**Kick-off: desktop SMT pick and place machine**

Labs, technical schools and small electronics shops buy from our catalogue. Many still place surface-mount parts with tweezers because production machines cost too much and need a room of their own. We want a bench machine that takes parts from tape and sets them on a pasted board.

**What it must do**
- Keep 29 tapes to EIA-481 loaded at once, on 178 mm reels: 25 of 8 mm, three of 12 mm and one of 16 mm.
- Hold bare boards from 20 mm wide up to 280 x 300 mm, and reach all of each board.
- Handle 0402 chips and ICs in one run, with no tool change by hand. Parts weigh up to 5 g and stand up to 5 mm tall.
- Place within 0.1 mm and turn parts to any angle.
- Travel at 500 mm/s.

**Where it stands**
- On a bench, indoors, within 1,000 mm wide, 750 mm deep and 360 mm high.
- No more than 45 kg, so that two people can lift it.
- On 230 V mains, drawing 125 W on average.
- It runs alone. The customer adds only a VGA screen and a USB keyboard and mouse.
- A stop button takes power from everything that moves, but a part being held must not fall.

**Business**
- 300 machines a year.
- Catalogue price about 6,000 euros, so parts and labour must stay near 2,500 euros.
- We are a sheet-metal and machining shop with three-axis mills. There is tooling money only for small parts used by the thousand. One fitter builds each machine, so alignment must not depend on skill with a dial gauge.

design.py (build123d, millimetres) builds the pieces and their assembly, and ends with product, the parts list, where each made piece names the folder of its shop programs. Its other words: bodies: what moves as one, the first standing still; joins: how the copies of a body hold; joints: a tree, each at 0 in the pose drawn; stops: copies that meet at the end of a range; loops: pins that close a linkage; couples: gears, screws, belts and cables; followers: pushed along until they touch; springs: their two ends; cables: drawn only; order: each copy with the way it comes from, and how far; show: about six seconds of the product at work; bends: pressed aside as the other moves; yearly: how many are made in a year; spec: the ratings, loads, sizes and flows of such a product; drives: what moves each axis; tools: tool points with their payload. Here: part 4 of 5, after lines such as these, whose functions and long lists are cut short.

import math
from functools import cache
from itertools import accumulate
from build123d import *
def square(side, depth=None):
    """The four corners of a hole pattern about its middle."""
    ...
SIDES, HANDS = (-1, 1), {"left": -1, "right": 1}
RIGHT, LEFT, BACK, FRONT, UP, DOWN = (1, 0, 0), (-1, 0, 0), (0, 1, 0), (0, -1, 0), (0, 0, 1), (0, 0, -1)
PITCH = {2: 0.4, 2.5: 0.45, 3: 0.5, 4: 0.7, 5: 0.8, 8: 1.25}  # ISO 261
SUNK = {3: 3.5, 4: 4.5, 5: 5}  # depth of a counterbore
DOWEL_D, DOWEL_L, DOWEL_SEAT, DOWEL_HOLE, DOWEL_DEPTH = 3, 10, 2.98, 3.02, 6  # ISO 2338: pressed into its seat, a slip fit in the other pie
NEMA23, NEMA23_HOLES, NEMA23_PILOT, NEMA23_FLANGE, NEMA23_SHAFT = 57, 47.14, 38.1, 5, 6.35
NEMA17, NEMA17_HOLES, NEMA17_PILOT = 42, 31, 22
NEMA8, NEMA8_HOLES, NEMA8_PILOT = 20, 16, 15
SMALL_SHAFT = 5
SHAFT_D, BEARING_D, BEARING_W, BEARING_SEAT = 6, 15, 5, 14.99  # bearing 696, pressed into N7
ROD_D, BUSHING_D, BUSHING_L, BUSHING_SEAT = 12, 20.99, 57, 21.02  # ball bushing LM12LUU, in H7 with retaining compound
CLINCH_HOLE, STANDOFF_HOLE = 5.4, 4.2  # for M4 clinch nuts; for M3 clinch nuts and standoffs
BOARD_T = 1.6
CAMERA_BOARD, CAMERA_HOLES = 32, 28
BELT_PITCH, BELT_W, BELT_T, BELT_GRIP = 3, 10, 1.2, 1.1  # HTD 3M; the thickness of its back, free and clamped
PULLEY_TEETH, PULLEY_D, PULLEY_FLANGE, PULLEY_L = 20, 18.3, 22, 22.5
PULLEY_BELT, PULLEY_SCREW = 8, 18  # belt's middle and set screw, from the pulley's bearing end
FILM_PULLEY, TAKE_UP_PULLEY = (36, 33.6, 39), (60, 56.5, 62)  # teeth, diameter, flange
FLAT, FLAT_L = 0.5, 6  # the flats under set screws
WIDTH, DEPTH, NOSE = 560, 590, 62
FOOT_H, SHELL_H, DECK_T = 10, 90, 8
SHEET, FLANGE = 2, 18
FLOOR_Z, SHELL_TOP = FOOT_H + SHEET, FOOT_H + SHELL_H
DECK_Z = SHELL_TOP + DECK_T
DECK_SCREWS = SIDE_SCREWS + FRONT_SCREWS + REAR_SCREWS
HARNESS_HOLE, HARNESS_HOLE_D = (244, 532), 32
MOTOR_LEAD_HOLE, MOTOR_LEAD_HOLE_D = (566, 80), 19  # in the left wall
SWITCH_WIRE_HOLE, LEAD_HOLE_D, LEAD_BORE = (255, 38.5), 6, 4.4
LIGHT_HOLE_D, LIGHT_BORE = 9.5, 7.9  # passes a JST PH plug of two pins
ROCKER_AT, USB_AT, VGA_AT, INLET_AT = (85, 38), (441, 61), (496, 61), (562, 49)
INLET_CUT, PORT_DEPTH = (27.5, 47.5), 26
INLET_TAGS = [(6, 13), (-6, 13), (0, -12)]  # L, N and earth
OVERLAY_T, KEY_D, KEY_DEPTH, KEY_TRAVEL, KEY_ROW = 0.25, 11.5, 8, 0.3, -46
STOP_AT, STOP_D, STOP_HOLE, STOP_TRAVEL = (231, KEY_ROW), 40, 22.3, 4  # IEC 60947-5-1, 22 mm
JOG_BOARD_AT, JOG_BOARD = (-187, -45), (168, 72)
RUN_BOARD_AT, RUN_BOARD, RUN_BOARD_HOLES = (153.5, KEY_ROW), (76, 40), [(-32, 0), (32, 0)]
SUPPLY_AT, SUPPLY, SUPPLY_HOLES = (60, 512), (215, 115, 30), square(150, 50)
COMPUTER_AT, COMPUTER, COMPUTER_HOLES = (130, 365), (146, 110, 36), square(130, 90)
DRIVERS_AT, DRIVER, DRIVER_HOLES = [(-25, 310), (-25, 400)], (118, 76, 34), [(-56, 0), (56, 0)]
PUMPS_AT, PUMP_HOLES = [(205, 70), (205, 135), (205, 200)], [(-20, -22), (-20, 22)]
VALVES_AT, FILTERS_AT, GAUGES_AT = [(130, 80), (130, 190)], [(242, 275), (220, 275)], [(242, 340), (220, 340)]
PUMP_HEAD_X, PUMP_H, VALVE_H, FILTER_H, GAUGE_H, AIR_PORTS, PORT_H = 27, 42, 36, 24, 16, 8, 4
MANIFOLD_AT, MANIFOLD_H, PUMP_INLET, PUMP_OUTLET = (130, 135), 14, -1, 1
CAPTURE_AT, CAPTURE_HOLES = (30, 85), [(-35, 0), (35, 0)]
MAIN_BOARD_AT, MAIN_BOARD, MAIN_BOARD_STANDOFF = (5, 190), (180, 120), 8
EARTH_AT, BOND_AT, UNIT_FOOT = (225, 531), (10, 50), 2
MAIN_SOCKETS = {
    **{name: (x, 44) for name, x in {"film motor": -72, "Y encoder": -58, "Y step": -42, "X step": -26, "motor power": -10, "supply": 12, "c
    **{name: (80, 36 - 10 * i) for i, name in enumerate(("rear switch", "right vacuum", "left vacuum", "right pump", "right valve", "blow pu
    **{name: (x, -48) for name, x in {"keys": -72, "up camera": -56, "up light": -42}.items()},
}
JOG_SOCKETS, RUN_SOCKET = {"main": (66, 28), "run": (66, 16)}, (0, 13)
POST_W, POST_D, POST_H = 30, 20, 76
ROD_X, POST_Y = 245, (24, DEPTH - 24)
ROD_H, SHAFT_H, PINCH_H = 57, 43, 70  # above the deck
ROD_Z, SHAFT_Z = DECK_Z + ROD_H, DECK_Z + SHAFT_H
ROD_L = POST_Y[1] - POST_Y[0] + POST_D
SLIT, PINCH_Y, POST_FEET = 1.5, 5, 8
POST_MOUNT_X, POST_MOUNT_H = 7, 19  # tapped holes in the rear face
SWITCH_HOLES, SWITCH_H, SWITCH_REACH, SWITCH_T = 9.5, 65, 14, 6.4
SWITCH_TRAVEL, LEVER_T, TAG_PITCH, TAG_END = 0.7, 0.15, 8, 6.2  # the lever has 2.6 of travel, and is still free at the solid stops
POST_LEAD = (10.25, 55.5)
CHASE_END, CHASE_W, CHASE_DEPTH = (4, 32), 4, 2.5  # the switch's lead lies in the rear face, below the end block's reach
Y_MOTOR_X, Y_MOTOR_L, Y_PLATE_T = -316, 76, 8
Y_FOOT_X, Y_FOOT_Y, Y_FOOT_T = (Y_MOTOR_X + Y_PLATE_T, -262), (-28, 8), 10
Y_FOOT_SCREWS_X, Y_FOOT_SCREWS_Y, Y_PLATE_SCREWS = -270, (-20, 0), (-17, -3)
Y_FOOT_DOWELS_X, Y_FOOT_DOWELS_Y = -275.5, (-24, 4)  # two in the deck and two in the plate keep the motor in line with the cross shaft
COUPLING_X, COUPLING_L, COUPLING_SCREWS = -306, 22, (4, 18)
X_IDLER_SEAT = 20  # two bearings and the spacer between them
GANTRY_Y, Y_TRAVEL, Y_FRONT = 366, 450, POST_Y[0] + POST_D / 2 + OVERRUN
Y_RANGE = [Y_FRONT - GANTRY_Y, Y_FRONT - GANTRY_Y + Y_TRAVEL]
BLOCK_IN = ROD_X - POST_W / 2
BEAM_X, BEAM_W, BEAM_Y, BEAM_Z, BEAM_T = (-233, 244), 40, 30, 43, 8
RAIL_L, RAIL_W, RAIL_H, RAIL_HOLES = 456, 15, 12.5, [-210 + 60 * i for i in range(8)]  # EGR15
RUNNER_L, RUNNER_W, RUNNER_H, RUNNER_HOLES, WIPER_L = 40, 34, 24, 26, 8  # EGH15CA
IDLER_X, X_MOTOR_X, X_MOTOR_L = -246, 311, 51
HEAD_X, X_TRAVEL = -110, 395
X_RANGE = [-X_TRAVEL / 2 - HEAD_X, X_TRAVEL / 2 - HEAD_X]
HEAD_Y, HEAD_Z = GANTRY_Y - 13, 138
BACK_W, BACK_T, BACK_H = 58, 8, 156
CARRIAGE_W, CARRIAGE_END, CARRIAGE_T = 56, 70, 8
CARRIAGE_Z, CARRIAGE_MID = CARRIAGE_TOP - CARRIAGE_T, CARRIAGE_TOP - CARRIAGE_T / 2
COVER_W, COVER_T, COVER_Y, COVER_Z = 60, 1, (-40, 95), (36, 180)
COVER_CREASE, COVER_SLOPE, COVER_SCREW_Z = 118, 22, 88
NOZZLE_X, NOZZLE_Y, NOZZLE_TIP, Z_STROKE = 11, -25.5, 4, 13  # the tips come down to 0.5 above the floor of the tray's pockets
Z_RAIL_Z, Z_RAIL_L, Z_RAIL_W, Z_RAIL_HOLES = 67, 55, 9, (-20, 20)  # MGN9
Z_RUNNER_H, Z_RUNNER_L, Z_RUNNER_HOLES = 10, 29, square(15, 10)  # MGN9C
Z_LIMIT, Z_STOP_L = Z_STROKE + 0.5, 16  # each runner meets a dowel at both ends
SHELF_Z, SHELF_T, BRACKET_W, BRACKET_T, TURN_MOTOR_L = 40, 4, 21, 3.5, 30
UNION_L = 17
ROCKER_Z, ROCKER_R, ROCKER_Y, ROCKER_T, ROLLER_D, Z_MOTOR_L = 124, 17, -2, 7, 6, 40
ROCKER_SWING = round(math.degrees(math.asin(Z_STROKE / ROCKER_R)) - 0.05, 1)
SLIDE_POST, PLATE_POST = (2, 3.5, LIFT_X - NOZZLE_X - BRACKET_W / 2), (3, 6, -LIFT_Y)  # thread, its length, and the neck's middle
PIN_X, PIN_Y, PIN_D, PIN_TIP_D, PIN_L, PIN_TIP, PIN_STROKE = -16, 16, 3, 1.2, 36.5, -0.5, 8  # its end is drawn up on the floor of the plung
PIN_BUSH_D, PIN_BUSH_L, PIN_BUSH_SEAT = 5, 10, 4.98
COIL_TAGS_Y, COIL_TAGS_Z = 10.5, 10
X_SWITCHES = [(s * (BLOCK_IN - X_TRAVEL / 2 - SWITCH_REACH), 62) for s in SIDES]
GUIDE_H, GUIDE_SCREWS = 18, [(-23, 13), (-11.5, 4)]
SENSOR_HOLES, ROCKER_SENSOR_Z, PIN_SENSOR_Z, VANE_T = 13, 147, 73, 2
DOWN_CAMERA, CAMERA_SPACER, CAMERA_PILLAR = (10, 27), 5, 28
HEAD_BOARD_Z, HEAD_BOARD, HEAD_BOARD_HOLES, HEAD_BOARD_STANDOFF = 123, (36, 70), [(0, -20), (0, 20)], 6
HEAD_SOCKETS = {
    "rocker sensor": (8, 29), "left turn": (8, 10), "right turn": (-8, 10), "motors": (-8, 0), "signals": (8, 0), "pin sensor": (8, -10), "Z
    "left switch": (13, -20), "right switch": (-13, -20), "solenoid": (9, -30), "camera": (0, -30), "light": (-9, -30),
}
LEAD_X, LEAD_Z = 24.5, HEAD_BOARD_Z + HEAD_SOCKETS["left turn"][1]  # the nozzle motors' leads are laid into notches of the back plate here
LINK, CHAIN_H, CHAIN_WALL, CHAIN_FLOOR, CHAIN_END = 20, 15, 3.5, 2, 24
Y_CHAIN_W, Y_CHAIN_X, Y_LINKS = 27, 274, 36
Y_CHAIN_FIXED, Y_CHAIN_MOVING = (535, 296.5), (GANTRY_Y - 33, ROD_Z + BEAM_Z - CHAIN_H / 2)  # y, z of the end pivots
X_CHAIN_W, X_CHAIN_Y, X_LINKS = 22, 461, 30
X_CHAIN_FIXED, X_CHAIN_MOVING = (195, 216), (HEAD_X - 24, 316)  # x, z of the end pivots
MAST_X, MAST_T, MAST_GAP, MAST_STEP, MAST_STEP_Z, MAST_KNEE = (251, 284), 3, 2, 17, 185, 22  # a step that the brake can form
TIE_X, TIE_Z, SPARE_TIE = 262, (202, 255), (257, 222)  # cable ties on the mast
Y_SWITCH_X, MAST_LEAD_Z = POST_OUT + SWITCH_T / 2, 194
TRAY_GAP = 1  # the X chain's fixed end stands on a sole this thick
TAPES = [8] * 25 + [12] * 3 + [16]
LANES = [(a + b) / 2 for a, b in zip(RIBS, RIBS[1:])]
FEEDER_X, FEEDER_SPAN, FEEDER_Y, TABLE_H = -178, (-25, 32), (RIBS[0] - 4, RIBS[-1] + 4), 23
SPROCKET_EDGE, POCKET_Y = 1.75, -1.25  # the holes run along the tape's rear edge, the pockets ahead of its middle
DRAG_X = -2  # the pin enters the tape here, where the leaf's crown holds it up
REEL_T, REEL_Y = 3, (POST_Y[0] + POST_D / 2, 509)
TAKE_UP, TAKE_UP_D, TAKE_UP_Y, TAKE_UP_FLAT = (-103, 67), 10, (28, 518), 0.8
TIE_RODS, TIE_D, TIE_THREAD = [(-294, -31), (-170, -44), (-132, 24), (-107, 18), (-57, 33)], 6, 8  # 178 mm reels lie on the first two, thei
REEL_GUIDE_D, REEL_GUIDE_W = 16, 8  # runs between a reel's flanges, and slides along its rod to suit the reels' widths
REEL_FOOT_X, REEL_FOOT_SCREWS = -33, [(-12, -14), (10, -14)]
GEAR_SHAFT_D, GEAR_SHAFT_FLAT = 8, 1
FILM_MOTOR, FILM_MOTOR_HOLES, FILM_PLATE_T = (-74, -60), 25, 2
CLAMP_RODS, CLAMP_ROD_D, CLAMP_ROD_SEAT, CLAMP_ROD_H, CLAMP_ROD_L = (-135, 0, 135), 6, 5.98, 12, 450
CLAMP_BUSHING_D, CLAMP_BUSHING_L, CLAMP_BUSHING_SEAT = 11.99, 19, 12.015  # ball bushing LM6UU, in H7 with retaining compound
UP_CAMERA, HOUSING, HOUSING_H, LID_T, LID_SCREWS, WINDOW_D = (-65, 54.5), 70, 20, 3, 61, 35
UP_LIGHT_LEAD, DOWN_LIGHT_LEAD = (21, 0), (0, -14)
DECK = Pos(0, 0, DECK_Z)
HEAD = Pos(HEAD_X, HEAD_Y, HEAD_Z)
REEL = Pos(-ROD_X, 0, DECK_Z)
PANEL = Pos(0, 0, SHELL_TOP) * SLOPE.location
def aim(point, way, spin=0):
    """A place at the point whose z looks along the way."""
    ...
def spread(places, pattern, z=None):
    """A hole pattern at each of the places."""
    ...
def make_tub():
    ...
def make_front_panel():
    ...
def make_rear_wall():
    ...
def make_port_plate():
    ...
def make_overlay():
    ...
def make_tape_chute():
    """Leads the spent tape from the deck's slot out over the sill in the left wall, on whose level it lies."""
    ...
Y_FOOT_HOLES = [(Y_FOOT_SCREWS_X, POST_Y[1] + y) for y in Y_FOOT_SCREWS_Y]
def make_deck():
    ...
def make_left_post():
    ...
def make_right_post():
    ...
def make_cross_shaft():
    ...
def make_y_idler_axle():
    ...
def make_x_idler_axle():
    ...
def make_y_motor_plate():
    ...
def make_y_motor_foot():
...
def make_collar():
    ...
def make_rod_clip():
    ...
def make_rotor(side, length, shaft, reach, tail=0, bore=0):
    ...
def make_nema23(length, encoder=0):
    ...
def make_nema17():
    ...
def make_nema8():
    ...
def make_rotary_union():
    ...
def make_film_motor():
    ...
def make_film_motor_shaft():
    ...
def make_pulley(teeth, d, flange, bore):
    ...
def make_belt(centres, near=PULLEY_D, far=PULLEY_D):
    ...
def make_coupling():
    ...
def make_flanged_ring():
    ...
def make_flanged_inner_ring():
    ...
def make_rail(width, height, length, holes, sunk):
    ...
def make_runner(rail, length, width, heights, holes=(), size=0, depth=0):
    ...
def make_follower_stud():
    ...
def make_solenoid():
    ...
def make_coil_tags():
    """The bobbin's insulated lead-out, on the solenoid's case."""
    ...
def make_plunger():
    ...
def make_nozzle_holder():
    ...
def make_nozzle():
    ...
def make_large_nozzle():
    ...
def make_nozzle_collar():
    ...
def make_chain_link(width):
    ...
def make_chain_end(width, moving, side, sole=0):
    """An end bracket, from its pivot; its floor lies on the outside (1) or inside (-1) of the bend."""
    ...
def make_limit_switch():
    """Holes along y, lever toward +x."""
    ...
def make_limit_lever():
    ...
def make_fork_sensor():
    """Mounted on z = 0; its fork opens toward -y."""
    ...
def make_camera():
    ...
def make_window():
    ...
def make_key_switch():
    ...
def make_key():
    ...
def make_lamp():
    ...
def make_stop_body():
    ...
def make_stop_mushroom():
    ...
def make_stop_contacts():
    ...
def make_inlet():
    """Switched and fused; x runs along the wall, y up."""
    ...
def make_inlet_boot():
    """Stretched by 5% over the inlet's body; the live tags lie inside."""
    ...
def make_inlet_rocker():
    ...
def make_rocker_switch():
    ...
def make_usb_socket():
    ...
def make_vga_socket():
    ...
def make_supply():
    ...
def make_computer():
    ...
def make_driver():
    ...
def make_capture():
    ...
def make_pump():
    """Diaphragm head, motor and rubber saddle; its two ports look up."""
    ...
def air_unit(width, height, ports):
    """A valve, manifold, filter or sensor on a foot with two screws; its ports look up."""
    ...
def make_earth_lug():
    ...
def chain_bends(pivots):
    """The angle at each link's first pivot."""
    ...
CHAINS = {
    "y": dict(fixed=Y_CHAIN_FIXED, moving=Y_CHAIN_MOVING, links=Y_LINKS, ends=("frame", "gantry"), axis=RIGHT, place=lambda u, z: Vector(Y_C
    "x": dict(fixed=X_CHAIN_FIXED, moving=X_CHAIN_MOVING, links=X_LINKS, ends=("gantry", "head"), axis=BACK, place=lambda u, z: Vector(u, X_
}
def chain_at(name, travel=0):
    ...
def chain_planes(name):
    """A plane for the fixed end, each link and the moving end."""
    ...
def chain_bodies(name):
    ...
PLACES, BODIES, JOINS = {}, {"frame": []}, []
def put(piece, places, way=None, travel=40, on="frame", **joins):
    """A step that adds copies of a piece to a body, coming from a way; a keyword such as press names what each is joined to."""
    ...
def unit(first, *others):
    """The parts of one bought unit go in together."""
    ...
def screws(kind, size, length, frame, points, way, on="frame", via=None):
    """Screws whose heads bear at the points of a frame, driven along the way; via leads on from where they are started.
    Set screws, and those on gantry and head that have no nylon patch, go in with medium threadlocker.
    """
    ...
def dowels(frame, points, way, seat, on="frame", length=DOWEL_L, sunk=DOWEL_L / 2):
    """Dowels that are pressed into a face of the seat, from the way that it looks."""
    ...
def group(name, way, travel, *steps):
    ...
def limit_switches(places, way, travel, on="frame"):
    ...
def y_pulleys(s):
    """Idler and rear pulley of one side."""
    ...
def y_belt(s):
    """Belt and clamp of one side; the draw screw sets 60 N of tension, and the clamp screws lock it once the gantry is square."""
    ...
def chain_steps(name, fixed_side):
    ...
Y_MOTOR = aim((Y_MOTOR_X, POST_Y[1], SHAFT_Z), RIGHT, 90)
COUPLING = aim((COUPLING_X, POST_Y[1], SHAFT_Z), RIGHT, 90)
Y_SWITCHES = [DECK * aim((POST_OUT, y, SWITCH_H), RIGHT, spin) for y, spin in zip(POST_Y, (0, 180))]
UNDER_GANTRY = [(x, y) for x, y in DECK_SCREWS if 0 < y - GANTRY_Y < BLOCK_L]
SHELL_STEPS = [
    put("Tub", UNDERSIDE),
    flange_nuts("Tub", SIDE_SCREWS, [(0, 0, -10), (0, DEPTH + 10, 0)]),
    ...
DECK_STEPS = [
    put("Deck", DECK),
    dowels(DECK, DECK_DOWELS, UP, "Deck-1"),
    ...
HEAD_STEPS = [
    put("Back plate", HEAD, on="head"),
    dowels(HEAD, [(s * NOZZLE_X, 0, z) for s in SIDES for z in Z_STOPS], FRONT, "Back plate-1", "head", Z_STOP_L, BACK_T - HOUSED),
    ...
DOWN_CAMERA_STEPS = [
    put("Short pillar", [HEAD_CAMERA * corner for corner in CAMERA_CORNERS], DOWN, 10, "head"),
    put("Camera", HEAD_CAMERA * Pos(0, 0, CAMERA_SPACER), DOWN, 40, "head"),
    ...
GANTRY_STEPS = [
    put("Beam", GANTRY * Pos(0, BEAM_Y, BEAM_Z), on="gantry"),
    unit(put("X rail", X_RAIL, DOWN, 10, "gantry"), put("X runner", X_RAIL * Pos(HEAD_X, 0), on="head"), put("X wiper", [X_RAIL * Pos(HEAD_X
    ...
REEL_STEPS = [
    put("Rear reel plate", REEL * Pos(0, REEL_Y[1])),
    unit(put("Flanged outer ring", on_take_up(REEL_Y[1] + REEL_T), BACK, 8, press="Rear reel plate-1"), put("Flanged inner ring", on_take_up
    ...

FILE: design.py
MECHANISM_STEPS = [
    *DECK_STEPS,
    *group("gantry", UP, 80, *GANTRY_STEPS),
    put("Y rod", [aim((s * ROD_X, POST_Y[0] - POST_D / 2, ROD_Z), BACK) for s in SIDES], FRONT, ROD_L + 5, clamp=["Left post-1", "Right post-1"]),
    *[screws("Cap", 3, 20, DECK, [(s * (BLOCK_IN + SUNK[3]), y + t * PINCH_Y, PINCH_H) for y in POST_Y for t in SIDES], (s, 0, 0), via=(0, 0, 160)) for s in SIDES],
    *limit_switches(Y_SWITCHES, RIGHT, 10),
    *[screws("Cap", 2, 10, place, [(0, s * SWITCH_HOLES / 2, SWITCH_T) for s in SIDES], DOWN) for place in Y_SWITCHES],
    put("Cross shaft", Pos(0, POST_Y[1], SHAFT_Z), RIGHT, 560, "cross shaft"),
    *group(
        "y motor bracket", UP, 15,
        put("Y motor foot", DECK * Pos(Y_FOOT_X[0], POST_Y[1])),
        dowels(DECK, [(Y_FOOT_X[0], POST_Y[1] + y, Y_FOOT_T / 2) for y in Y_FOOT_DOWELS_Y], LEFT, "Y motor foot-1"),
        put("Y motor plate", DECK * Pos(Y_MOTOR_X, POST_Y[1]), LEFT, 10),
        screws("Cap", 4, 16, DECK, [(Y_MOTOR_X, POST_Y[1] + y, Y_FOOT_T / 2) for y in Y_PLATE_SCREWS], RIGHT),
    ),
    screws("Cap", 5, 16, DECK, [(x, y, Y_FOOT_T) for x, y in Y_FOOT_HOLES], DOWN),
    *y_pulleys(-1),
    *y_pulleys(1),
    put("Coupling", COUPLING, LEFT, 40, "cross shaft"),
    unit(put("Y motor", Y_MOTOR, LEFT, 25), put("Y rotor", Y_MOTOR, on="cross shaft")),
    screws("Cap", 4, 12, Y_MOTOR, [(x, y, -NEMA23_FLANGE) for x, y in square(NEMA23_HOLES)], UP),
    screws("Set", 4, 6, COUPLING, [(d / 2 - FLAT + 6, 0, z) for d, z in zip((NEMA23_SHAFT, SHAFT_D), COUPLING_SCREWS)], LEFT, "cross shaft"),
    *group("reel bracket", LEFT, 200, *REEL_STEPS),
    screws("Cap", 4, 12, REEL, [(s * POST_MOUNT_X, REEL_Y[0] + REEL_T, POST_MOUNT_H) for s in SIDES], FRONT, via=(100, 0, 160)),
    screws("Cap", 4, 10, REEL, spread([(0, REEL_Y[1])], REEL_FOOT_SCREWS, REEL_T), DOWN),
]

ORDER = [
    *SHELL_STEPS,
    # The mechanism is built on the deck, and hangs over the open shell while its leads and tubes are plugged in
    *group("deck", UP, 120, *MECHANISM_STEPS),
    screws("Cap", 4, 8, DECK, [(x, y, -SUNK[4]) for x, y in DECK_SCREWS if (x, y) not in UNDER_GANTRY], DOWN, via=(0, 0, 220)),
    screws("Cap", 4, 8, DECK, [(x, y, -SUNK[4]) for x, y in UNDER_GANTRY], DOWN, via=[(0, -100, 0), (0, 0, 220)]),
    *y_belt(-1),
    *y_belt(1),
    put("Mast spacer", [DECK * aim((ROD_X + s * POST_MOUNT_X, MAST_Y, POST_MOUNT_H), FRONT) for s in SIDES], BACK, 20),
    put("Chain mast", DECK * Pos(ROD_X, MAST_Y), BACK, 20),
    screws("Cap", 4, 12, DECK, [(ROD_X + s * POST_MOUNT_X, MAST_Y + MAST_T, POST_MOUNT_H) for s in SIDES], FRONT),
    put("Mast grommet", aim((Y_SWITCH_X, MAST_BACK, MAST_LEAD_Z), BACK), BACK, 5),
    *chain_steps("y", -1),
    put("Cable tie", [Pos(TIE_X, MAST_BACK, z) for z in TIE_Z], "tied", tie="Chain mast-1"),
    *group("cover", UP, 150, put("Cover wrap", HEAD, on="head"), put("Cover face", HEAD, FRONT, 30, "head", weld="Cover wrap-1")),  # TIG, ground flush
    *[screws("Button", 3, 6, HEAD, [(s * COVER_W / 2, BACK_T / 2, COVER_SCREW_Z)], (-s, 0, 0), "head") for s in SIDES],
]
JOINS += [["Y rod-1", "Left post-2", "clamp"], ["Y rod-2", "Right post-2", "clamp"]]


# ================================================================ cables and air tubes
BLACK, GREY, RED, BLUE, BROWN, EARTH = "black rubber", "grey plastic", "#b8201c plastic", "#2a55b8 plastic", "#7a4a26 plastic", "#8fbf26 plastic"
BEND = 3.5  # radius of a bend, in diameters
TUBE_D, FOUR_CORE_D, POWER_D, LEAD_D, WIRE_D, THIN_D = 4, 4, 5, 3, 2, 1
MOTORS_D, SIGNALS_D, COAX_D = 6, 5, 2.5  # 12 x 0.25 mm2; 10 x 0.14 mm2, screened; RG179, 75 ohm
# Places in the chains: across the Y chain, across the X chain, and toward the outside of the bend; each tube lies on a cable
SIGNALS_LANE, MOTORS_LANE, COAX_LANE, X_MOTOR_LANE = (-7.1, -4.7, -2.6), (-1, 1.4, -2.3), (3.6, 6.1, 0), (7.4, None, 0)
TUBE_LANES = [(*SIGNALS_LANE[:2], 2.6), (*MOTORS_LANE[:2], 3.1)]
OVER_SCREWS = 1.6  # in the chains' end brackets
HARNESS_Y, PLUG_PITCH = MAST_BACK + 6.2, 2
PLUG_H = 5  # a lead enters its plug this far above the board


def run(d, *corners, on="frame", frame=Pos()):
    """Points and headings of a lead along a line of corners, each bent round."""
    corners = [(frame * Pos(corner)).position for corner in corners]
    ways = [(b - a).normalized() for a, b in zip(corners, corners[1:])]
    points = [[on, corners[0], ways[0]]]
    for corner, before, after in zip(corners[1:], ways, ways[1:]):
        reach = BEND * d * math.tan(math.radians(before.get_angle(after)) / 2)
        points += [[on, corner - before * reach, before], [on, corner + after * reach, after]]
    return points + [[on, corners[-1], ways[-1]]]


def cable(d, finish, *stretches):
    return {"d": d, "finish": finish, "through": [point for stretch in stretches for point in stretch]}


def lead(d, finish, *corners):
    return cable(d, finish, run(d, *corners))


def wires(count, way):
    """Two, three or four single wires side by side, each from its own pin of the plug."""
    d, through = way["d"] / 2, [(on, point, Vector(heading)) for on, point, heading in way["through"]]
    for i, colour in enumerate((BLACK, RED, BLUE, GREY)[:count]):
        before, points = through[0][2], []
        side = Vector(BACK if abs(before.X) > 0.5 else RIGHT) * (i - (count - 1) / 2)
        for on, point, heading in through:
            side -= (before + heading) * side.dot(heading) / (1 + before.dot(heading))
            points.append([on, point + side * (PLUG_PITCH if count == 2 or len(points) < 2 else d), heading])
            before = heading
        yield cable(d, colour, points)


def beside(socket, pin):
    return socket[0] + pin * PLUG_PITCH / 2, *socket[1:]


def rise(point, z):
    return point, (*point[:2], z)


def drop(point, z):
    return rise(point, z)[::-1]


def jumper(d, finish, start, end, z, *via):
    """Up from one terminal, across at a height, and down to the other."""
    return lead(d, finish, *rise(start, z), *[(x, y, z) for x, y in via], *drop(end, z))


def on_floor(at, x, y, height):
    return at[0] + x, at[1] + y, FLOOR_Z + height


def main_socket(name):
    return on_floor(MAIN_BOARD_AT, *MAIN_SOCKETS[name], MAIN_BOARD_STANDOFF - SHEET + BOARD_T + PLUG_H)


def supply_terminal(number):
    """From the rear: L, N, earth, and three pairs of 24 V."""
    return on_floor(SUPPLY_AT, SUPPLY[0] / 2 - 8, 9.5 * (5 - number), 18)


def driver_plug(axis, x):
    return on_floor(DRIVERS_AT["XY".index(axis)], x, 6 - DRIVER[1] / 2, 20)


def computer_port(x, z):
    """Down from a height, and into the computer's front."""
    port = on_floor(COMPUTER_AT, x, -COMPUTER[1] / 2, 14)
    return (port[0], port[1] - 22, z), (port[0], port[1] - 22, port[2]), port


def air_port(at, height, s, x=0):
    return on_floor(at, x, s * AIR_PORTS, height + PORT_H)


def behind_panel(at, socket, *depths):
    return [tuple((PANEL * Pos(at[0] + socket[0], at[1] + socket[1], -depth)).position) for depth in depths]


def in_chain(name, lane):
    planes, bodies, across = chain_planes(name), chain_bodies(name), Vector(CHAINS[name]["axis"]) * lane["yx".index(name)]
    return [[body, plane.from_local_coords((LINK / 2, 0, lane[2])) + across, plane.x_dir] for plane, body in zip(planes[1:-1], bodies[1:-1])]


def to_mast(lane, z, over_deck=10, out=0):
    """Under the deck at a height, up through the grommet, and past the post to the mast's back."""
    x, low, hole = Y_CHAIN_X + lane, DECK_Z + over_deck - out, (HARNESS_HOLE[0] - 3 + lane / 2 + out, HARNESS_HOLE[1] - 3 - lane)
    return (*hole, z), (*hole, low), (x, POST_Y[1] - 21 - 0.8 * lane, low), (x, HARNESS_Y + out, low)


def to_gantry(d, lane, z, *start):
    """Up behind the mast, and through the Y chain."""
    across, _, out = lane
    x, y, top, knee = Y_CHAIN_X + across, HARNESS_Y + out, Y_CHAIN_FIXED[1] + out + OVER_SCREWS, MAST_KNEE + 5
    return run(d, *start, *to_mast(across, z, out=out), (x, y, top - knee), (x, y - knee, top), (x, Y_CHAIN_FIXED[0] + LINK / 2, top)) + in_chain("y", lane)


def under_motor_plate(lane, y):
    x, z = Y_CHAIN_X + lane[0], Y_CHAIN_MOVING[1] - lane[2] - OVER_SCREWS
    return (x, Y_CHAIN_MOVING[0] + LINK / 2, z), (x, y, z)


def to_head(d, lane, swing, *end):
    """From the Y chain round into the X chain, and out of it in a bow behind the head."""
    x, y, z, top = X_CHAIN_FIXED[0], X_CHAIN_Y + lane[1], X_CHAIN_FIXED[1] - lane[2] + OVER_SCREWS, X_CHAIN_MOVING[1] + lane[2] + OVER_SCREWS - HEAD_Z
    gantry = run(d, *under_motor_plate(lane, y), (x + CHAIN_END + 8, y, z), (x + LINK / 2, y, z), on="gantry")
    return gantry + in_chain("x", lane) + run(d, (X_CHAIN_MOVING[0] - HEAD_X + LINK / 2, y - HEAD_Y, top), (swing, y - HEAD_Y, top), (end[0][0], y - HEAD_Y, end[0][2]), *end, on="head", frame=HEAD)


def head_socket(name):
    x, z = HEAD_SOCKETS[name]
    return -x, CARRIAGE_END + HEAD_BOARD_STANDOFF + BOARD_T + PLUG_H, HEAD_BOARD_Z + z


def round_board(name, y, *end):
    """From the head board round its edge, and forward inside the cover."""
    x, _, z = socket = head_socket(name)
    side = math.copysign(LEAD_X, x)
    return run(WIRE_D, socket, (x, COVER_Y[1] - 2, z), (side, COVER_Y[1] - 2, z), (side, y, z), *end, on="head", frame=HEAD)


def under_beam(name, *end, d=WIRE_D, finish=BLACK, pin=0):
    """From the head board down between riser and chain tray, and forward under the carriage."""
    x, _, z = socket = beside(head_socket(name), pin)
    back, gap = COVER_Y[1] - 2, CARRIAGE_END + 6.5
    return cable(d, finish, run(d, socket, (x, back, z), (x, back, 77), (x, gap, 77), (x, gap, end[0][2]), *end, on="head", frame=HEAD))


def switch_wires(pin, colour):
    """One wire of each limit switch: pin -1 and pin 1 go to its two outer tags, in single 2.8 mm receptacles that pass the bushes and the post."""
    tag_z, hole_z, shift = DECK_Z + SWITCH_H - pin * TAG_PITCH, DECK_Z + POST_LEAD[1], pin * THIN_D / 2
    front, rear, (hole_x, hole_y) = POST_Y[0] - TAG_END, POST_Y[1] + TAG_END, SWITCH_WIRE_HOLE
    chase_x, chase_y, chase_z = ROD_X + CHASE_END[0] + shift, POST_Y[0] + POST_D / 2 - THIN_D, DECK_Z + CHASE_END[1]
    yield lead(
        THIN_D, colour, *rise(beside(main_socket("front switch"), pin), 70 + pin), (85 + pin, 40, 70 + pin), *rise((hole_x + shift, hole_y, 70 + pin), DECK_Z + 10),
        (chase_x, hole_y, chase_z - 8), (chase_x + 1, chase_y, chase_z + 4), (hole_x + shift, chase_y, hole_z), (hole_x + shift, front - 7, hole_z), (Y_SWITCH_X, front - 7, tag_z), (Y_SWITCH_X, front, tag_z),
    )
    yield lead(
        THIN_D, colour, *rise(beside(main_socket("rear switch"), pin), 87 + pin), (150, 540, 87 + pin), *to_mast(Y_SWITCH_X + shift - Y_CHAIN_X, 87 + pin, 6 - pin),
        *[(Y_SWITCH_X + shift, y, z) for y, z in ((HARNESS_Y, MAST_LEAD_Z), (rear + 4.5, MAST_LEAD_Z), (rear + 4.5, tag_z), (rear, tag_z))],
    )
    for (side, s), (x, y) in zip(HANDS.items(), X_SWITCHES):
        yield under_beam(f"{side} switch", *drop((x - s * (TAG_END - 1), y + s * pin * TAG_PITCH, CARRIAGE_Z - 4.6), CARRIAGE_Z - 9), d=THIN_D, finish=colour, pin=pin)


def on_slide(side, x, y, z):
    return [[f"{side} slide", (HEAD * Pos(HANDS[side] * (NOZZLE_X + x), NOZZLE_Y + y, SHELF_Z + SHELF_T + TURN_MOTOR_L + z)).position, DOWN]]


def pump_leads(name, i, z, *via):
    return wires(2, jumper(LEAD_D, BLACK, main_socket(f"{name} pump"), on_floor(PUMPS_AT[i], -38, 0, 37), z, *via))


def nozzle_lines(i, side):
    """The tubes of one nozzle, and the leads of its valve, sensor and motor."""
    s, pump, valve, strainer, gauge = HANDS[side], PUMPS_AT[2 * i], VALVES_AT[i], FILTERS_AT[i], GAUGES_AT[i]
    lane, over_plate = TUBE_LANES[i], BACK_H + 5
    return [
        jumper(TUBE_D, BLUE, air_port(pump, PUMP_H, PUMP_INLET, PUMP_HEAD_X), air_port(valve, VALVE_H, s), 76),
        jumper(TUBE_D, BLUE, air_port(MANIFOLD_AT, MANIFOLD_H, s), air_port(valve, VALVE_H, -s), 76),
        jumper(TUBE_D, BLUE, air_port(valve, VALVE_H, 0), air_port(strainer, FILTER_H, -1), 88),
        jumper(TUBE_D, BLUE, air_port(strainer, FILTER_H, 1), air_port(gauge, GAUGE_H, -1), 56),
        cable(
            TUBE_D, BLACK,
            to_gantry(TUBE_D, lane, 78 + 4 * i, *rise(air_port(gauge, GAUGE_H, 1), 78 + 4 * i), (200, 525, 78 + 4 * i)),
            to_head(TUBE_D, lane, 30 + 2 * i, (21 + 4.5 * i, CARRIAGE_END, 143), (s * NOZZLE_X, 22, over_plate), (s * NOZZLE_X, BACK_T / 2, over_plate)),
            on_slide(side, 0, 0, UNION_L),
        ),
        *wires(2, lead(LEAD_D, BLACK, *rise(main_socket(f"{side} valve"), 42), (valve[0] - 22, valve[1], 42), (valve[0] - 7.5, valve[1], 42))),
        *wires(3, jumper(LEAD_D, BLACK, main_socket(f"{side} vacuum"), on_floor(gauge, 0, 0, GAUGE_H), 80 - 5 * i)),
        *wires(4, cable(WIRE_D, BLACK, round_board(f"{side} turn", -2), on_slide(side, 7, -7, 0))),
    ]


PORT_BACK = WIDTH / 2 - PORT_DEPTH
KEY_PLUG = KEY_DEPTH + BOARD_T + PLUG_H
EARTH_LUG, BOND_TOP = on_floor(EARTH_AT, -16, 0, 4), SHELL_TOP - FLOOR_Z - 2.5
UP_CAMERA_BACK = (*UP_CAMERA, SHELL_TOP - CAMERA_PILLAR - BOARD_T)
DOWN_CAMERA_EDGE = (DOWN_CAMERA[1] + CAMERA_BOARD / 2, CARRIAGE_Z - CAMERA_SPACER - BOARD_T / 2)
LIVE, NEUTRAL, EARTH_TAG = [(INLET_AT[0] + y, INLET_AT[1] + z) for y, z in INLET_TAGS]

CABLES = [
    # Mains
    *[lead(LEAD_D, colour, (PORT_BACK, y, z), (PORT_BACK - 30, y, z), *drop(supply_terminal(number), z)) for number, (y, z), colour in ((1, LIVE, BROWN), (2, NEUTRAL, BLUE))],
    lead(LEAD_D, EARTH, (PORT_BACK, *EARTH_TAG), (PORT_BACK - 20, *EARTH_TAG), *drop(on_floor(EARTH_AT, -12, 0, 6), EARTH_TAG[1])),
    lead(LEAD_D, EARTH, EARTH_LUG, (190, *EARTH_LUG[1:]), (190, EARTH_LUG[1], 50), *drop(supply_terminal(3), 50)),
    lead(LEAD_D, EARTH, *[on_floor(BOND_AT, x, 0, z) for x, z in ((-16, 4), (-32, 4), (-32, BOND_TOP), (-16, BOND_TOP))]),
    # 24 V, and the motor rail through the stop switch
    lead(POWER_D, BLACK, *rise(supply_terminal(9), 62), (110, 445, 62), (110, 445, 24), on_floor(COMPUTER_AT, -20, COMPUTER[1] / 2, 12)),
    jumper(POWER_D, BLACK, supply_terminal(7), main_socket("supply"), 56, (45, 470)),
    lead(POWER_D, BLACK, *rise(supply_terminal(5), 92), (205, 470, 92), (256, 300, 92), (256, 110, 92), (256, 50, 22), *behind_panel(STOP_AT, (8, 0), 64, SHEET + 40)),
    lead(POWER_D, BLACK, *behind_panel(STOP_AT, (-8, 0), SHEET + 40, 64), (106, 30, 17), (106, 262, 17), (50, 262, 62), *drop(driver_plug("X", 34), 62)),
    jumper(POWER_D, BLACK, driver_plug("X", 26), driver_plug("Y", 26), 58),
    jumper(FOUR_CORE_D, BLACK, driver_plug("X", 19), main_socket("motor power"), 50),
    # X and Y axes
    *[jumper(LEAD_D, GREY, main_socket(f"{axis} step"), driver_plug(axis, x), z) for axis, x, z in (("X", -12, 48), ("Y", -30, 54))],
    cable(
        FOUR_CORE_D, BLACK,
        to_gantry(FOUR_CORE_D, X_MOTOR_LANE, 72, *rise(driver_plug("X", 10), 72), (244, 440, 72)),
        run(FOUR_CORE_D, *under_motor_plate(X_MOTOR_LANE, GANTRY_Y + 80), (X_MOTOR_X, GANTRY_Y + 80, ROD_Z + 8), (X_MOTOR_X, GANTRY_Y + BEAM_Y + NEMA23 / 2, ROD_Z + 8), on="gantry"),
    ),
    lead(FOUR_CORE_D, BLACK, *rise(driver_plug("Y", 10), 82), (-100, POST_Y[1] + 2, 82), *drop((Y_MOTOR_X - 66, POST_Y[1] + 2, SHAFT_Z - NEMA23 / 2), 82)),
    lead(LEAD_D, GREY, *rise(main_socket("Y encoder"), 82), (-106, POST_Y[1] - 3, 82), *drop((Y_MOTOR_X - 88, POST_Y[1] - 3, SHAFT_Z - NEMA23 / 2), 82)),
    *wires(2, jumper(LEAD_D, BLACK, main_socket("film motor"), (FILM_MOTOR[0] - ROD_X, POST_Y[1], DECK_Z + FILM_MOTOR[1] + 18), 77, (-112, POST_Y[1]))),
    *switch_wires(-1, BLACK),
    *switch_wires(1, RED),
    # Panel
    lead(FOUR_CORE_D, GREY, *behind_panel(JOG_BOARD_AT, JOG_SOCKETS["main"], KEY_PLUG, 44), (-95, 24, 56), (-90, 100, 56), *drop(main_socket("keys"), 56)),
    lead(FOUR_CORE_D, GREY, *behind_panel(JOG_BOARD_AT, JOG_SOCKETS["run"], KEY_PLUG, 32), *behind_panel(RUN_BOARD_AT, RUN_SOCKET, 32, KEY_PLUG)),
    # Computer, cameras and light
    lead(LEAD_D, GREY, *rise(main_socket("computer"), 50), *computer_port(-55, 50)),
    lead(LEAD_D, BLACK, *rise(on_floor(CAPTURE_AT, 20, 0, 16), 56), *computer_port(-35, 56)),
    *wires(2, lead(LEAD_D, BLACK, (WIDTH / 2 - 16, ROCKER_AT[0], ROCKER_AT[1] + 3.5), (252, ROCKER_AT[0], ROCKER_AT[1] + 3.5), (252, 240, 50), *computer_port(40, 50))),
    lead(FOUR_CORE_D, BLACK, (PORT_BACK, *USB_AT), (225, *USB_AT), (225, 400, 28), on_floor(COMPUTER_AT, COMPUTER[0] / 2, 35, 16)),
    lead(FOUR_CORE_D, BLACK, (PORT_BACK, *VGA_AT), (190, *VGA_AT), (190, 445, 28), on_floor(COMPUTER_AT, 60, COMPUTER[1] / 2, 16)),
    jumper(COAX_D, BLACK, (UP_CAMERA[0] + 8, *UP_CAMERA_BACK[1:]), on_floor(CAPTURE_AT, -10, 0, 16), 44),
    *wires(2, jumper(LEAD_D, BLACK, main_socket("up camera"), UP_CAMERA_BACK, 48)),
    *wires(2, jumper(WIRE_D, BLACK, main_socket("up light"), *spread([UP_CAMERA], [UP_LIGHT_LEAD], DECK_Z + CAMERA_SPACER), 60)),
    # Pumps: the outer two suck at their inlets, and the middle one blows into the manifold
    jumper(TUBE_D, BLUE, air_port(PUMPS_AT[1], PUMP_H, PUMP_OUTLET, PUMP_HEAD_X), air_port(MANIFOLD_AT, MANIFOLD_H, 0), 76),
    *pump_leads("left", 0, 64, (110, 50), (150, 50)),
    *pump_leads("blow", 1, 62),
    *pump_leads("right", 2, 62, (140, 216)),
    # Head
    cable(MOTORS_D, BLACK, to_gantry(MOTORS_D, MOTORS_LANE, 64, *rise(main_socket("head motors"), 64), (225, 470, 68)), to_head(MOTORS_D, MOTORS_LANE, 55, head_socket("motors"))),
    cable(SIGNALS_D, BLACK, to_gantry(SIGNALS_D, SIGNALS_LANE, 70, *rise(main_socket("head signals"), 56), (215, 480, 70)), to_head(SIGNALS_D, SIGNALS_LANE, 50, head_socket("signals"))),
    cable(
        COAX_D, BLACK,
        to_gantry(COAX_D, COAX_LANE, 76, *rise(on_floor(CAPTURE_AT, 5, 0, 16), 76), (60, 240, 76), (235, 470, 76)),
        to_head(COAX_D, COAX_LANE, 45, (LEAD_X, CARRIAGE_END + 7, 105), (8, CARRIAGE_END + 7, DOWN_CAMERA_EDGE[1]), (8, *DOWN_CAMERA_EDGE)),
    ),
    *[line for i, side in enumerate(HANDS) for line in nozzle_lines(i, side)],
    *wires(4, cable(WIRE_D, BLACK, round_board("Z motor", 66, (12, 56, ROCKER_Z - 11), (12, BACK_T + Z_MOTOR_L, ROCKER_Z - 11)))),
    *wires(3, cable(WIRE_D, BLACK, round_board("rocker sensor", 50, (0, 14, BACK_H + 12), (0, -7, BACK_H + 4), (0, -7, ROCKER_SENSOR_Z + 2.5)))),
    *wires(3, cable(WIRE_D, BLACK, round_board("pin sensor", 16, (-LEAD_X - 2, 16, PIN_SENSOR_Z), (PIN_X - 3, 16, PIN_SENSOR_Z)))),
    *wires(2, under_beam("solenoid", (PIN_X, PIN_Y + COIL_TAGS_Y, GUIDE_H + COIL_TAGS_Z))),
    *wires(2, under_beam("camera", (DOWN_CAMERA[0] - 8, *DOWN_CAMERA_EDGE))),
    *wires(2, under_beam("light", *drop((DOWN_CAMERA[0], DOWN_CAMERA[1] - DOWN_LIGHT_LEAD[1], CARRIAGE_Z - CAMERA_SPACER - BOARD_T - CAMERA_PILLAR), 16))),
]


def laid(piece, shape):
    return [place * shape for place in PLACES[piece]]


if __name__ == "__main__":
    key, x_rail, z_rail = make_key(), (RAIL_W, RAIL_H), (Z_RAIL_W, 6.5)
    assembly = Compound(children=[
        *laid("Tub", make_tub()),  # Tub
        *laid("Front panel", make_front_panel()),  # Front panel
        *laid("Rear wall", make_rear_wall()),  # Rear wall
        *laid("Port plate", make_port_plate()),  # Port plate
        *laid("Cover wrap", make_cover_wrap()),  # Cover wrap
        *laid("Cover face", make_cover_face()),  # Cover face
        *laid("Tape chute", make_tape_chute()),  # Tape chute
        *laid("Chain riser", make_chain_riser()),  # Chain riser
        *laid("Film motor plate", make_film_motor_plate()),  # Film motor plate
        *laid("Chain mast", make_chain_mast()),  # Chain mast
        *laid("Chain tray", make_chain_tray()),  # Chain tray
        *laid("Peel strip", make_peel_strip()),  # Peel strip
        *laid("Y belt toe", make_y_belt_toe()),  # Y belt toe
        *laid("Y belt tensioner", make_y_belt_tensioner()),  # Y belt tensioner
        *laid("X belt toe", make_x_belt_toe()),  # X belt toe
        *laid("Front reel plate", make_front_reel_plate()),  # Front reel plate
        *laid("Rear reel plate", make_rear_reel_plate()),  # Rear reel plate
        *laid("Deck", make_deck()),  # Deck
        *laid("Left post", make_left_post()),  # Left post
        *laid("Right post", make_right_post()),  # Right post
        *laid("Y motor plate", make_y_motor_plate()),  # Y motor plate
        *laid("Y motor foot", make_y_motor_foot()),  # Y motor foot
        *laid("Left block", make_left_block()),  # Left block
        *laid("Right block", make_right_block()),  # Right block
        *laid("Beam", make_beam()),  # Beam
        *laid("X motor plate", make_x_motor_plate()),  # X motor plate
        *laid("Belt jaw", make_belt_jaw()),  # Belt jaw
        *laid("Back plate", make_back_plate()),  # Back plate
        *laid("Carriage plate", make_carriage_plate()),  # Carriage plate
        *laid("Belt arm", make_belt_arm()),  # Belt arm
        *laid("Rocker", make_rocker()),  # Rocker
        *laid("Nozzle bracket", make_nozzle_bracket()),  # Nozzle bracket
        *laid("Pin guide", make_pin_guide()),  # Pin guide
        *laid("Feeder block", make_feeder_block()),  # Feeder block
        *laid("Fixed bar", make_fixed_bar()),  # Fixed bar
        *laid("Sliding bar", make_sliding_bar()),  # Sliding bar
        *laid("Rod block", make_rod_block()),  # Rod block
        *laid("IC tray", make_ic_tray()),  # IC tray
        *laid("Cross shaft", make_cross_shaft()),  # Cross shaft
        *laid("Y idler axle", make_y_idler_axle()),  # Y idler axle
        *laid("X idler axle", make_x_idler_axle()),  # X idler axle
        *laid("Tie rod", make_tie_rod()),  # Tie rod
        *laid("Take-up shaft", make_take_up_shaft()),  # Take-up shaft
        *laid("Drag pin", make_drag_pin()),  # Drag pin
        *laid("Lane spring 8", make_lane_spring_8()),  # Lane spring 8

        *laid("Lane spring 12", make_lane_spring_12()),  # Lane spring 12
        *laid("Lane spring 16", make_lane_spring_16()),  # Lane spring 16
        *laid("Clutch spring", make_clutch_spring()),  # Clutch spring
        *laid("Clamp spring", make_clamp_spring()),  # Clamp spring
        *laid("Pin spring", make_pin_spring()),  # Pin spring
        *laid("Lift spring", make_lift_spring()),  # Lift spring
        *laid("Take-up wheel", make_take_up_wheel()),  # Take-up wheel
        *laid("Take-up wheel 12", make_take_up_wheel_12()),  # Take-up wheel 12
        *laid("Take-up wheel 16", make_take_up_wheel_16()),  # Take-up wheel 16
        *laid("Drive washer", make_drive_washer()),  # Drive washer
        *laid("Camera housing", make_camera_housing()),  # Camera housing
        *laid("Camera lid", make_camera_lid()),  # Camera lid
        *laid("Felt ring", make_felt_ring()),  # Felt ring
        *laid("Overlay", make_overlay()),  # Overlay
        *laid("Main board", make_main_board()),  # Main board
        *laid("Jog board", make_jog_board()),  # Jog board
        *laid("Run board", make_run_board()),  # Run board
        *laid("Head board", make_head_board()),  # Head board
        *laid("Up light", make_up_light()),  # Up light
        *laid("Down light", make_down_light()),  # Down light
        *laid("Foot", make_foot()),  # Foot
        *laid("Clinch nut", make_clinch_nut(4, CLINCH_HOLE, 7.9, 2)),  # Clinch nut
        *laid("Clinch nut M3", make_clinch_nut(3, STANDOFF_HOLE, 6.3, 1.5)),  # Clinch nut M3
        *laid("Standoff M3x8", sleeve(STANDOFF_HOLE, 3, 8)),  # Standoff M3x8
        *laid("Standoff M3x6", sleeve(STANDOFF_HOLE, 3, 6)),  # Standoff M3x6
        *laid("Short pillar", make_pillar(CAMERA_SPACER, 3.5)),  # Short pillar
        *laid("Long pillar", make_pillar(CAMERA_PILLAR, 4)),  # Long pillar
        *laid("Spring post M2", make_spring_post(*SLIDE_POST)),  # Spring post M2
        *laid("Spring post M3", make_spring_post(*PLATE_POST)),  # Spring post M3
        *laid("Key switch", make_key_switch()),  # Key switch
        *laid("Yellow key", key),  # Yellow key
        *laid("Green key", key),  # Green key
        *laid("Red key", key),  # Red key
        *laid("Lamp", make_lamp()),  # Lamp
        *laid("Stop body", make_stop_body()),  # Stop body
        *laid("Stop mushroom", make_stop_mushroom()),  # Stop mushroom
        *laid("Stop contacts", make_stop_contacts()),  # Stop contacts
        *laid("Mains inlet", make_inlet()),  # Mains inlet
        *laid("Mains rocker", make_inlet_rocker()),  # Mains rocker
        *laid("Inlet boot", make_inlet_boot()),  # Inlet boot
        *laid("Computer switch", make_rocker_switch()),  # Computer switch
        *laid("USB socket", make_usb_socket()),  # USB socket
        *laid("VGA socket", make_vga_socket()),  # VGA socket
        *laid("Earth lug", make_earth_lug()),  # Earth lug
        *laid("Power supply", make_supply()),  # Power supply
        *laid("Computer", make_computer()),  # Computer
        *laid("Stepper driver", make_driver()),  # Stepper driver
        *laid("Video capture", make_capture()),  # Video capture
        *laid("Pump", make_pump()),  # Pump
        *laid("Valve", air_unit(15, VALVE_H, (-1, 0, 1))),  # Valve
        *laid("Manifold", air_unit(12, MANIFOLD_H, (-1, 0, 1))),  # Manifold
        *laid("Filter", air_unit(16, FILTER_H, SIDES)),  # Filter
        *laid("Vacuum sensor", air_unit(13, GAUGE_H, SIDES)),  # Vacuum sensor
        *laid("Camera", make_camera()),  # Camera
        *laid("Window", make_window()),  # Window
        *laid("Limit switch", make_limit_switch()),  # Limit switch
        *laid("Limit lever", make_limit_lever()),  # Limit lever
        *laid("Fork sensor", make_fork_sensor()),  # Fork sensor
        *laid("Y rod", make_ground_shaft(ROD_D, ROD_L)),  # Y rod
        *laid("Y bushing", sleeve(BUSHING_D, ROD_D + 0.04, BUSHING_L)),  # Y bushing
        *laid("Clamp rod", make_ground_shaft(CLAMP_ROD_D, CLAMP_ROD_L)),  # Clamp rod
        *laid("Clamp bushing", sleeve(CLAMP_BUSHING_D, CLAMP_ROD_D + 0.04, CLAMP_BUSHING_L)),  # Clamp bushing
        *laid("Rod clip", make_rod_clip()),  # Rod clip
        *laid("Bearing outer ring", sleeve(BEARING_D, 9, BEARING_W)),  # Bearing outer ring
        *laid("Bearing inner ring", sleeve(8.9, SHAFT_D, BEARING_W)),  # Bearing inner ring
        *laid("Bearing spacer", sleeve(BEARING_D - 0.1, 12, X_IDLER_SEAT - 2 * BEARING_W)),  # Bearing spacer
        *laid("Flanged outer ring", make_flanged_ring()),  # Flanged outer ring
        *laid("Flanged inner ring", make_flanged_inner_ring()),  # Flanged inner ring
        *laid("Pulley", make_pulley(PULLEY_TEETH, PULLEY_D, PULLEY_FLANGE, SHAFT_D)),  # Pulley
        *laid("Motor pulley", make_pulley(PULLEY_TEETH, PULLEY_D, PULLEY_FLANGE, NEMA23_SHAFT)),  # Motor pulley
        *laid("Film pulley", make_pulley(*FILM_PULLEY, GEAR_SHAFT_D)),  # Film pulley
        *laid("Take-up pulley", make_pulley(*TAKE_UP_PULLEY, TAKE_UP_D)),  # Take-up pulley
        *laid("Y belt", make_belt(POST_Y[1] - POST_Y[0])),  # Y belt
        *laid("X belt", make_belt(X_MOTOR_X - IDLER_X)),  # X belt
        *laid("Film belt", make_belt(math.dist(FILM_MOTOR, TAKE_UP), FILM_PULLEY[1], TAKE_UP_PULLEY[1])),  # Film belt
        *laid("Coupling", make_coupling()),  # Coupling
        *laid("Y motor", make_nema23(Y_MOTOR_L, 24)),  # Y motor
        *laid("Y rotor", make_rotor(NEMA23, Y_MOTOR_L, NEMA23_SHAFT, 21)),  # Y rotor
        *laid("X motor", make_nema23(X_MOTOR_L)),  # X motor
        *laid("X rotor", make_rotor(NEMA23, X_MOTOR_L, NEMA23_SHAFT, 21)),  # X rotor
        *laid("Z motor", make_nema17()),  # Z motor
        *laid("Z rotor", make_rotor(NEMA17, Z_MOTOR_L, SMALL_SHAFT, 17.5)),  # Z rotor
        *laid("Turn motor", make_nema8()),  # Turn motor
        *laid("Turn rotor", make_rotor(NEMA8, TURN_MOTOR_L, SMALL_SHAFT, 12, 8, 2.5)),  # Turn rotor
        *laid("Film motor", make_film_motor()),  # Film motor
        *laid("Film motor shaft", make_film_motor_shaft()),  # Film motor shaft
        *laid("Solenoid", make_solenoid()),  # Solenoid
        *laid("Coil tags", make_coil_tags()),  # Coil tags
        *laid("Plunger", make_plunger()),  # Plunger
        *laid("Pin bush", sleeve(PIN_BUSH_D, PIN_D, PIN_BUSH_L)),  # Pin bush
        *laid("X rail", make_rail(*x_rail, RAIL_L, RAIL_HOLES, 4.5)),  # X rail
        *laid("X runner", make_runner(x_rail, RUNNER_L, RUNNER_W, (4.5, RUNNER_H), square(RUNNER_HOLES), 4, 6)),  # X runner
        *laid("X wiper", make_runner(x_rail, WIPER_L, RUNNER_W, (4.5, RUNNER_H - 0.5))),  # X wiper
        *laid("Z rail", make_rail(*z_rail, Z_RAIL_L, (0, *Z_RAIL_HOLES), 3.5)),  # Z rail
        *laid("Z runner", make_runner(z_rail, Z_RUNNER_L, 20, (2, Z_RUNNER_H), [(z, x) for x, z in Z_RUNNER_HOLES], 3, 3)),  # Z runner
        *laid("Roller stud", make_follower_stud()),  # Roller stud
        *laid("Roller", sleeve(ROLLER_D, 4, 4)),  # Roller
        *laid("Rotary union", make_rotary_union()),  # Rotary union
        *laid("Nozzle holder", make_nozzle_holder()),  # Nozzle holder
        *laid("Nozzle", make_nozzle()),  # Nozzle
        *laid("Nozzle collar", make_nozzle_collar()),  # Nozzle collar
        *laid("Large nozzle", make_large_nozzle()),  # Large nozzle
        *laid("Large nozzle collar", make_nozzle_collar()),  # Large nozzle collar
        *laid("Y chain anchor", make_chain_end(Y_CHAIN_W, False, -1)),  # Y chain anchor
        *laid("Y chain link", make_chain_link(Y_CHAIN_W)),  # Y chain link
        *laid("Y chain end", make_chain_end(Y_CHAIN_W, True, -1)),  # Y chain end
        *laid("X chain anchor", make_chain_end(X_CHAIN_W, False, 1, TRAY_GAP)),  # X chain anchor
        *laid("X chain link", make_chain_link(X_CHAIN_W)),  # X chain link
        *laid("X chain end", make_chain_end(X_CHAIN_W, True, -1)),  # X chain end
        *laid("Collar", make_collar()),  # Collar
        *laid("Reel guide", sleeve(REEL_GUIDE_D, TIE_D + 0.2, REEL_GUIDE_W)),  # Reel guide
        *laid("Mast spacer", sleeve(9, 4.3, MAST_GAP)),  # Mast spacer
        *laid("Deck bushing", make_cable_bushing(HARNESS_HOLE_D, DECK_T)),  # Deck bushing
        *laid("Wall bushing", make_cable_bushing(MOTOR_LEAD_HOLE_D, SHEET)),  # Wall bushing
        *laid("Lead bush", make_cable_bushing(LEAD_HOLE_D, DECK_T, (LEAD_HOLE_D - LEAD_BORE) / 2)),  # Lead bush
        *laid("Light bush", make_cable_bushing(LIGHT_HOLE_D, DECK_T, (LIGHT_HOLE_D - LIGHT_BORE) / 2)),  # Light bush
        *laid("Mast grommet", make_mast_grommet()),  # Mast grommet
        *laid("Toothed washer", make_toothed_washer()),  # Toothed washer
        *laid("Cable tie", make_cable_tie()),  # Cable tie
        *laid("Lock nut M3", make_nut()),  # Lock nut M3
        *laid("Bumper", make_bumper()),  # Bumper
        *laid("Dowel 3x10", make_dowel(DOWEL_L)),  # Dowel 3x10
        *laid("Dowel 3x16", make_dowel(Z_STOP_L)),  # Dowel 3x16
        *laid("Button screw M2.5x6", make_screw("Button", 2.5, 6)),  # Button screw M2.5x6
        *laid("Button screw M3x6", make_screw("Button", 3, 6)),  # Button screw M3x6
        *laid("Cap screw M2x6", make_screw("Cap", 2, 6)),  # Cap screw M2x6
        *laid("Cap screw M2x10", make_screw("Cap", 2, 10)),  # Cap screw M2x10
        *laid("Cap screw M3x8", make_screw("Cap", 3, 8)),  # Cap screw M3x8
        *laid("Cap screw M3x10", make_screw("Cap", 3, 10)),  # Cap screw M3x10
        *laid("Cap screw M3x12", make_screw("Cap", 3, 12)),  # Cap screw M3x12
        *laid("Cap screw M3x16", make_screw("Cap", 3, 16)),  # Cap screw M3x16
        *laid("Cap screw M3x20", make_screw("Cap", 3, 20)),  # Cap screw M3x20
        *laid("Cap screw M3x30", make_screw("Cap", 3, 30)),  # Cap screw M3x30
        *laid("Cap screw M4x8", make_screw("Cap", 4, 8)),  # Cap screw M4x8
        *laid("Cap screw M4x10", make_screw("Cap", 4, 10)),  # Cap screw M4x10
        *laid("Cap screw M4x12", make_screw("Cap", 4, 12)),  # Cap screw M4x12
        *laid("Cap screw M4x16", make_screw("Cap", 4, 16)),  # Cap screw M4x16
        *laid("Cap screw M4x25", make_screw("Cap", 4, 25)),  # Cap screw M4x25
        *laid("Cap screw M4x35", make_screw("Cap", 4, 35)),  # Cap screw M4x35
        *laid("Cap screw M5x12", make_screw("Cap", 5, 12)),  # Cap screw M5x12
        *laid("Cap screw M5x16", make_screw("Cap", 5, 16)),  # Cap screw M5x16
        *laid("Cap screw M5x25", make_screw("Cap", 5, 25)),  # Cap screw M5x25
        *laid("Pan screw M2x4", make_screw("Pan", 2, 4)),  # Pan screw M2x4
        *laid("Pan screw M2.5x30", make_screw("Pan", 2.5, 30)),  # Pan screw M2.5x30
        *laid("Pan screw M3x5", make_screw("Pan", 3, 5)),  # Pan screw M3x5
        *laid("Pan screw M3x6", make_screw("Pan", 3, 6)),  # Pan screw M3x6
        *laid("Pan screw M3x8", make_screw("Pan", 3, 8)),  # Pan screw M3x8
        *laid("Pan screw M3x10", make_screw("Pan", 3, 10)),  # Pan screw M3x10
        *laid("Pan screw M4x6", make_screw("Pan", 4, 6)),  # Pan screw M4x6
        *laid("Pan screw M4x10", make_screw("Pan", 4, 10)),  # Pan screw M4x10
        *laid("Set screw M3x3", make_screw("Set", 3, 3)),  # Set screw M3x3
        *laid("Set screw M3x5", make_screw("Set", 3, 5)),  # Set screw M3x5
        *laid("Set screw M3x6", make_screw("Set", 3, 6)),  # Set screw M3x6
        *laid("Set screw M4x6", make_screw("Set", 4, 6)),  # Set screw M4x6
        *laid("Set screw M4x8", make_screw("Set", 4, 8)),  # Set screw M4x8
        *laid("Set screw M5x6", make_screw("Set", 5, 6)),  # Set screw M5x6
    ])


# ================================================================ product
def made(material, finish, *pieces, **more):
    return {piece: {"folder": piece.lower().replace(" ", "_").replace("-", "_"), "material": material, "finish": finish, **more} for piece in pieces}


def bought(name, material, finish, grams, *threads, **more):
    return {"bought": name, "material": material, "finish": finish, "grams": grams, "threads": [thread for some in threads for thread in some], **more}


def bought_screw(piece):
    kind, _, size = piece.split()
    lock = " with locking nylon patch" if size in PATCHED.get(kind, ()) else ""
    return {"bought": f"{STANDARDS[kind]} {size}{lock}", "finish": "stainless steel"}


def threads(size, points, way, depth, male=False):
    return [{"male": male, "d": size, "pitch": PITCH.get(size, 1), "from": point, "to": Vector(point) + Vector(way) * depth} for point in points]


def face_threads(size, holes, z, depth, way=DOWN):
    return threads(size, [(x, y, z) for x, y in holes], way, depth)


def hub_thread(bore):
    return threads(4, [(PULLEY_FLANGE / 2, 0, PULLEY_SCREW)], LEFT, (PULLEY_FLANGE - bore) / 2)


def joint(name, kind, on, moves, place, axis, span=None, **more):
    return {"name": name, "type": kind, "on": on, "moves": moves, "at": place.position, "axis": axis, **({"range": span} if span else {}), **more}


def chain_joints(name):
    bodies, planes = chain_bodies(name), chain_planes(name)
    return [joint(link, "hinge", before, link, plane.location, CHAINS[name]["axis"], [round(-2 - bend, 1), round(36 - bend, 1)], limp=True) for before, link, plane, bend in zip(bodies, bodies[1:], planes[1:], chain_bends(chain_at(name)))]


def travel(start, end, seconds):
    """A straight move of the head, in short steps so that both chains roll link by link; their first links never reach the bend."""
    count = math.ceil(max(abs(b - a) for a, b in zip(start, end)) / 16)
    for i in range(1, count + 1):
        move = {name: round(a + (b - a) * i / count, 2) for name, a, b in zip("xy", start, end)}
        for name in "xy":
            move.update({link: round(now - drawn, 2) for link, now, drawn in list(zip(chain_bodies(name)[1:], chain_bends(chain_at(name, move[name])), chain_bends(chain_at(name))))[10:]})
        yield {"move": move, "seconds": round(seconds / count, 3), "steady": True}


def over(spot, tool):
    """The axes' values that bring a point of the head over a spot of the deck."""
    return spot[0] - HEAD_X - tool[0], spot[1] - HEAD_Y - tool[1]


def dip(s, stroke=Z_STROKE):
    swing = min(ROCKER_SWING, round(math.degrees(math.asin(stroke / ROCKER_R)), 1))
    return {"move": {"z": s * swing}, "seconds": 0.25}, {"move": {"z": 0}, "seconds": 0.25}


def feed_and_pick(start, lane, pitch, s):
    """The pin drags a tape one pitch, and holds it while its film is wound; then a nozzle takes the part."""
    hole, dragged = [over((FEEDER_X + DRAG_X + x, LANES[lane] + sprocket_row(TAPES[lane])), (PIN_X, PIN_Y)) for x in (0, pitch)]
    yield from travel(start, hole, 0.4)
    yield {"move": {"pin": PIN_STROKE}, "seconds": 0.1}
    yield from travel(hole, dragged, 0.1)
    yield {"move": {"take-up": 45 + 22.5 * s}, "seconds": 0.2}
    yield {"move": {"pin": 0}, "seconds": 0.1}
    yield from travel(dragged, AT_POCKETS[s > 0], 0.2)
    yield from dip(s, HEAD_Z + NOZZLE_TIP - DECK_Z - TABLE_H - 0.1)


LEFT_TIP, RIGHT_TIP = [(s * NOZZLE_X, NOZZLE_Y) for s in SIDES]
CHIP_TAPE, IC_TAPE = (20, 4), (25, 8)  # lane and pitch
AT_POCKETS = [over((FEEDER_X + pitch, LANES[lane] + POCKET_Y), tip) for (lane, pitch), tip in ((CHIP_TAPE, LEFT_TIP), (IC_TAPE, RIGHT_TIP))]
AT_CAMERA = [over(UP_CAMERA, tip) for tip in (RIGHT_TIP, LEFT_TIP)]
AT_BOARD = [over((40, 130), LEFT_TIP), over((140, 165), RIGHT_TIP)]
AT_HOME, AT_PARK = zip(X_RANGE, Y_RANGE)
DEGREES_A_MM = 360 / (PULLEY_TEETH * BELT_PITCH)
ALUMINIUM, SHEET_STEEL, STAINLESS, STEEL = "aluminium 6061-T6", "steel DC01", "stainless steel 304", "steel"
STANDARDS = {"Cap": "ISO4762", "Button": "ISO7380", "Pan": "ISO7045", "Set": "ISO4026"}
# Screws that clamp less than their diameter stretch too little to stay tight: they come with a nylon patch on the thread, which harms no plastic
PATCHED = {"Button": ("M2.5x6", "M3x6"), "Cap": ("M3x8", "M4x8", "M4x10", "M4x12", "M5x12"), "Pan": ("M2x4", "M3x5", "M3x6", "M4x6")}
Y_STEPPER, X_STEPPER = "stepper motor NEMA 23 x 76 with encoder, 24 V 3 A 1.8 N m", "stepper motor NEMA 23 x 51, 24 V 2.8 A 1.1 N m"
Z_STEPPER, TURN_STEPPER = "stepper motor NEMA 17 x 40, 24 V 1.2 A 0.4 N m", "hollow-shaft stepper motor NEMA 8 x 30, 24 V 0.6 A 0.018 N m"
GEAR_MOTOR, PUSH_SOLENOID = "gear motor 42 mm, 24 V 8 W 50 rpm 0.9 N m", "tubular push solenoid actuator 13 x 26, 24 V 8 W, stroke 8"
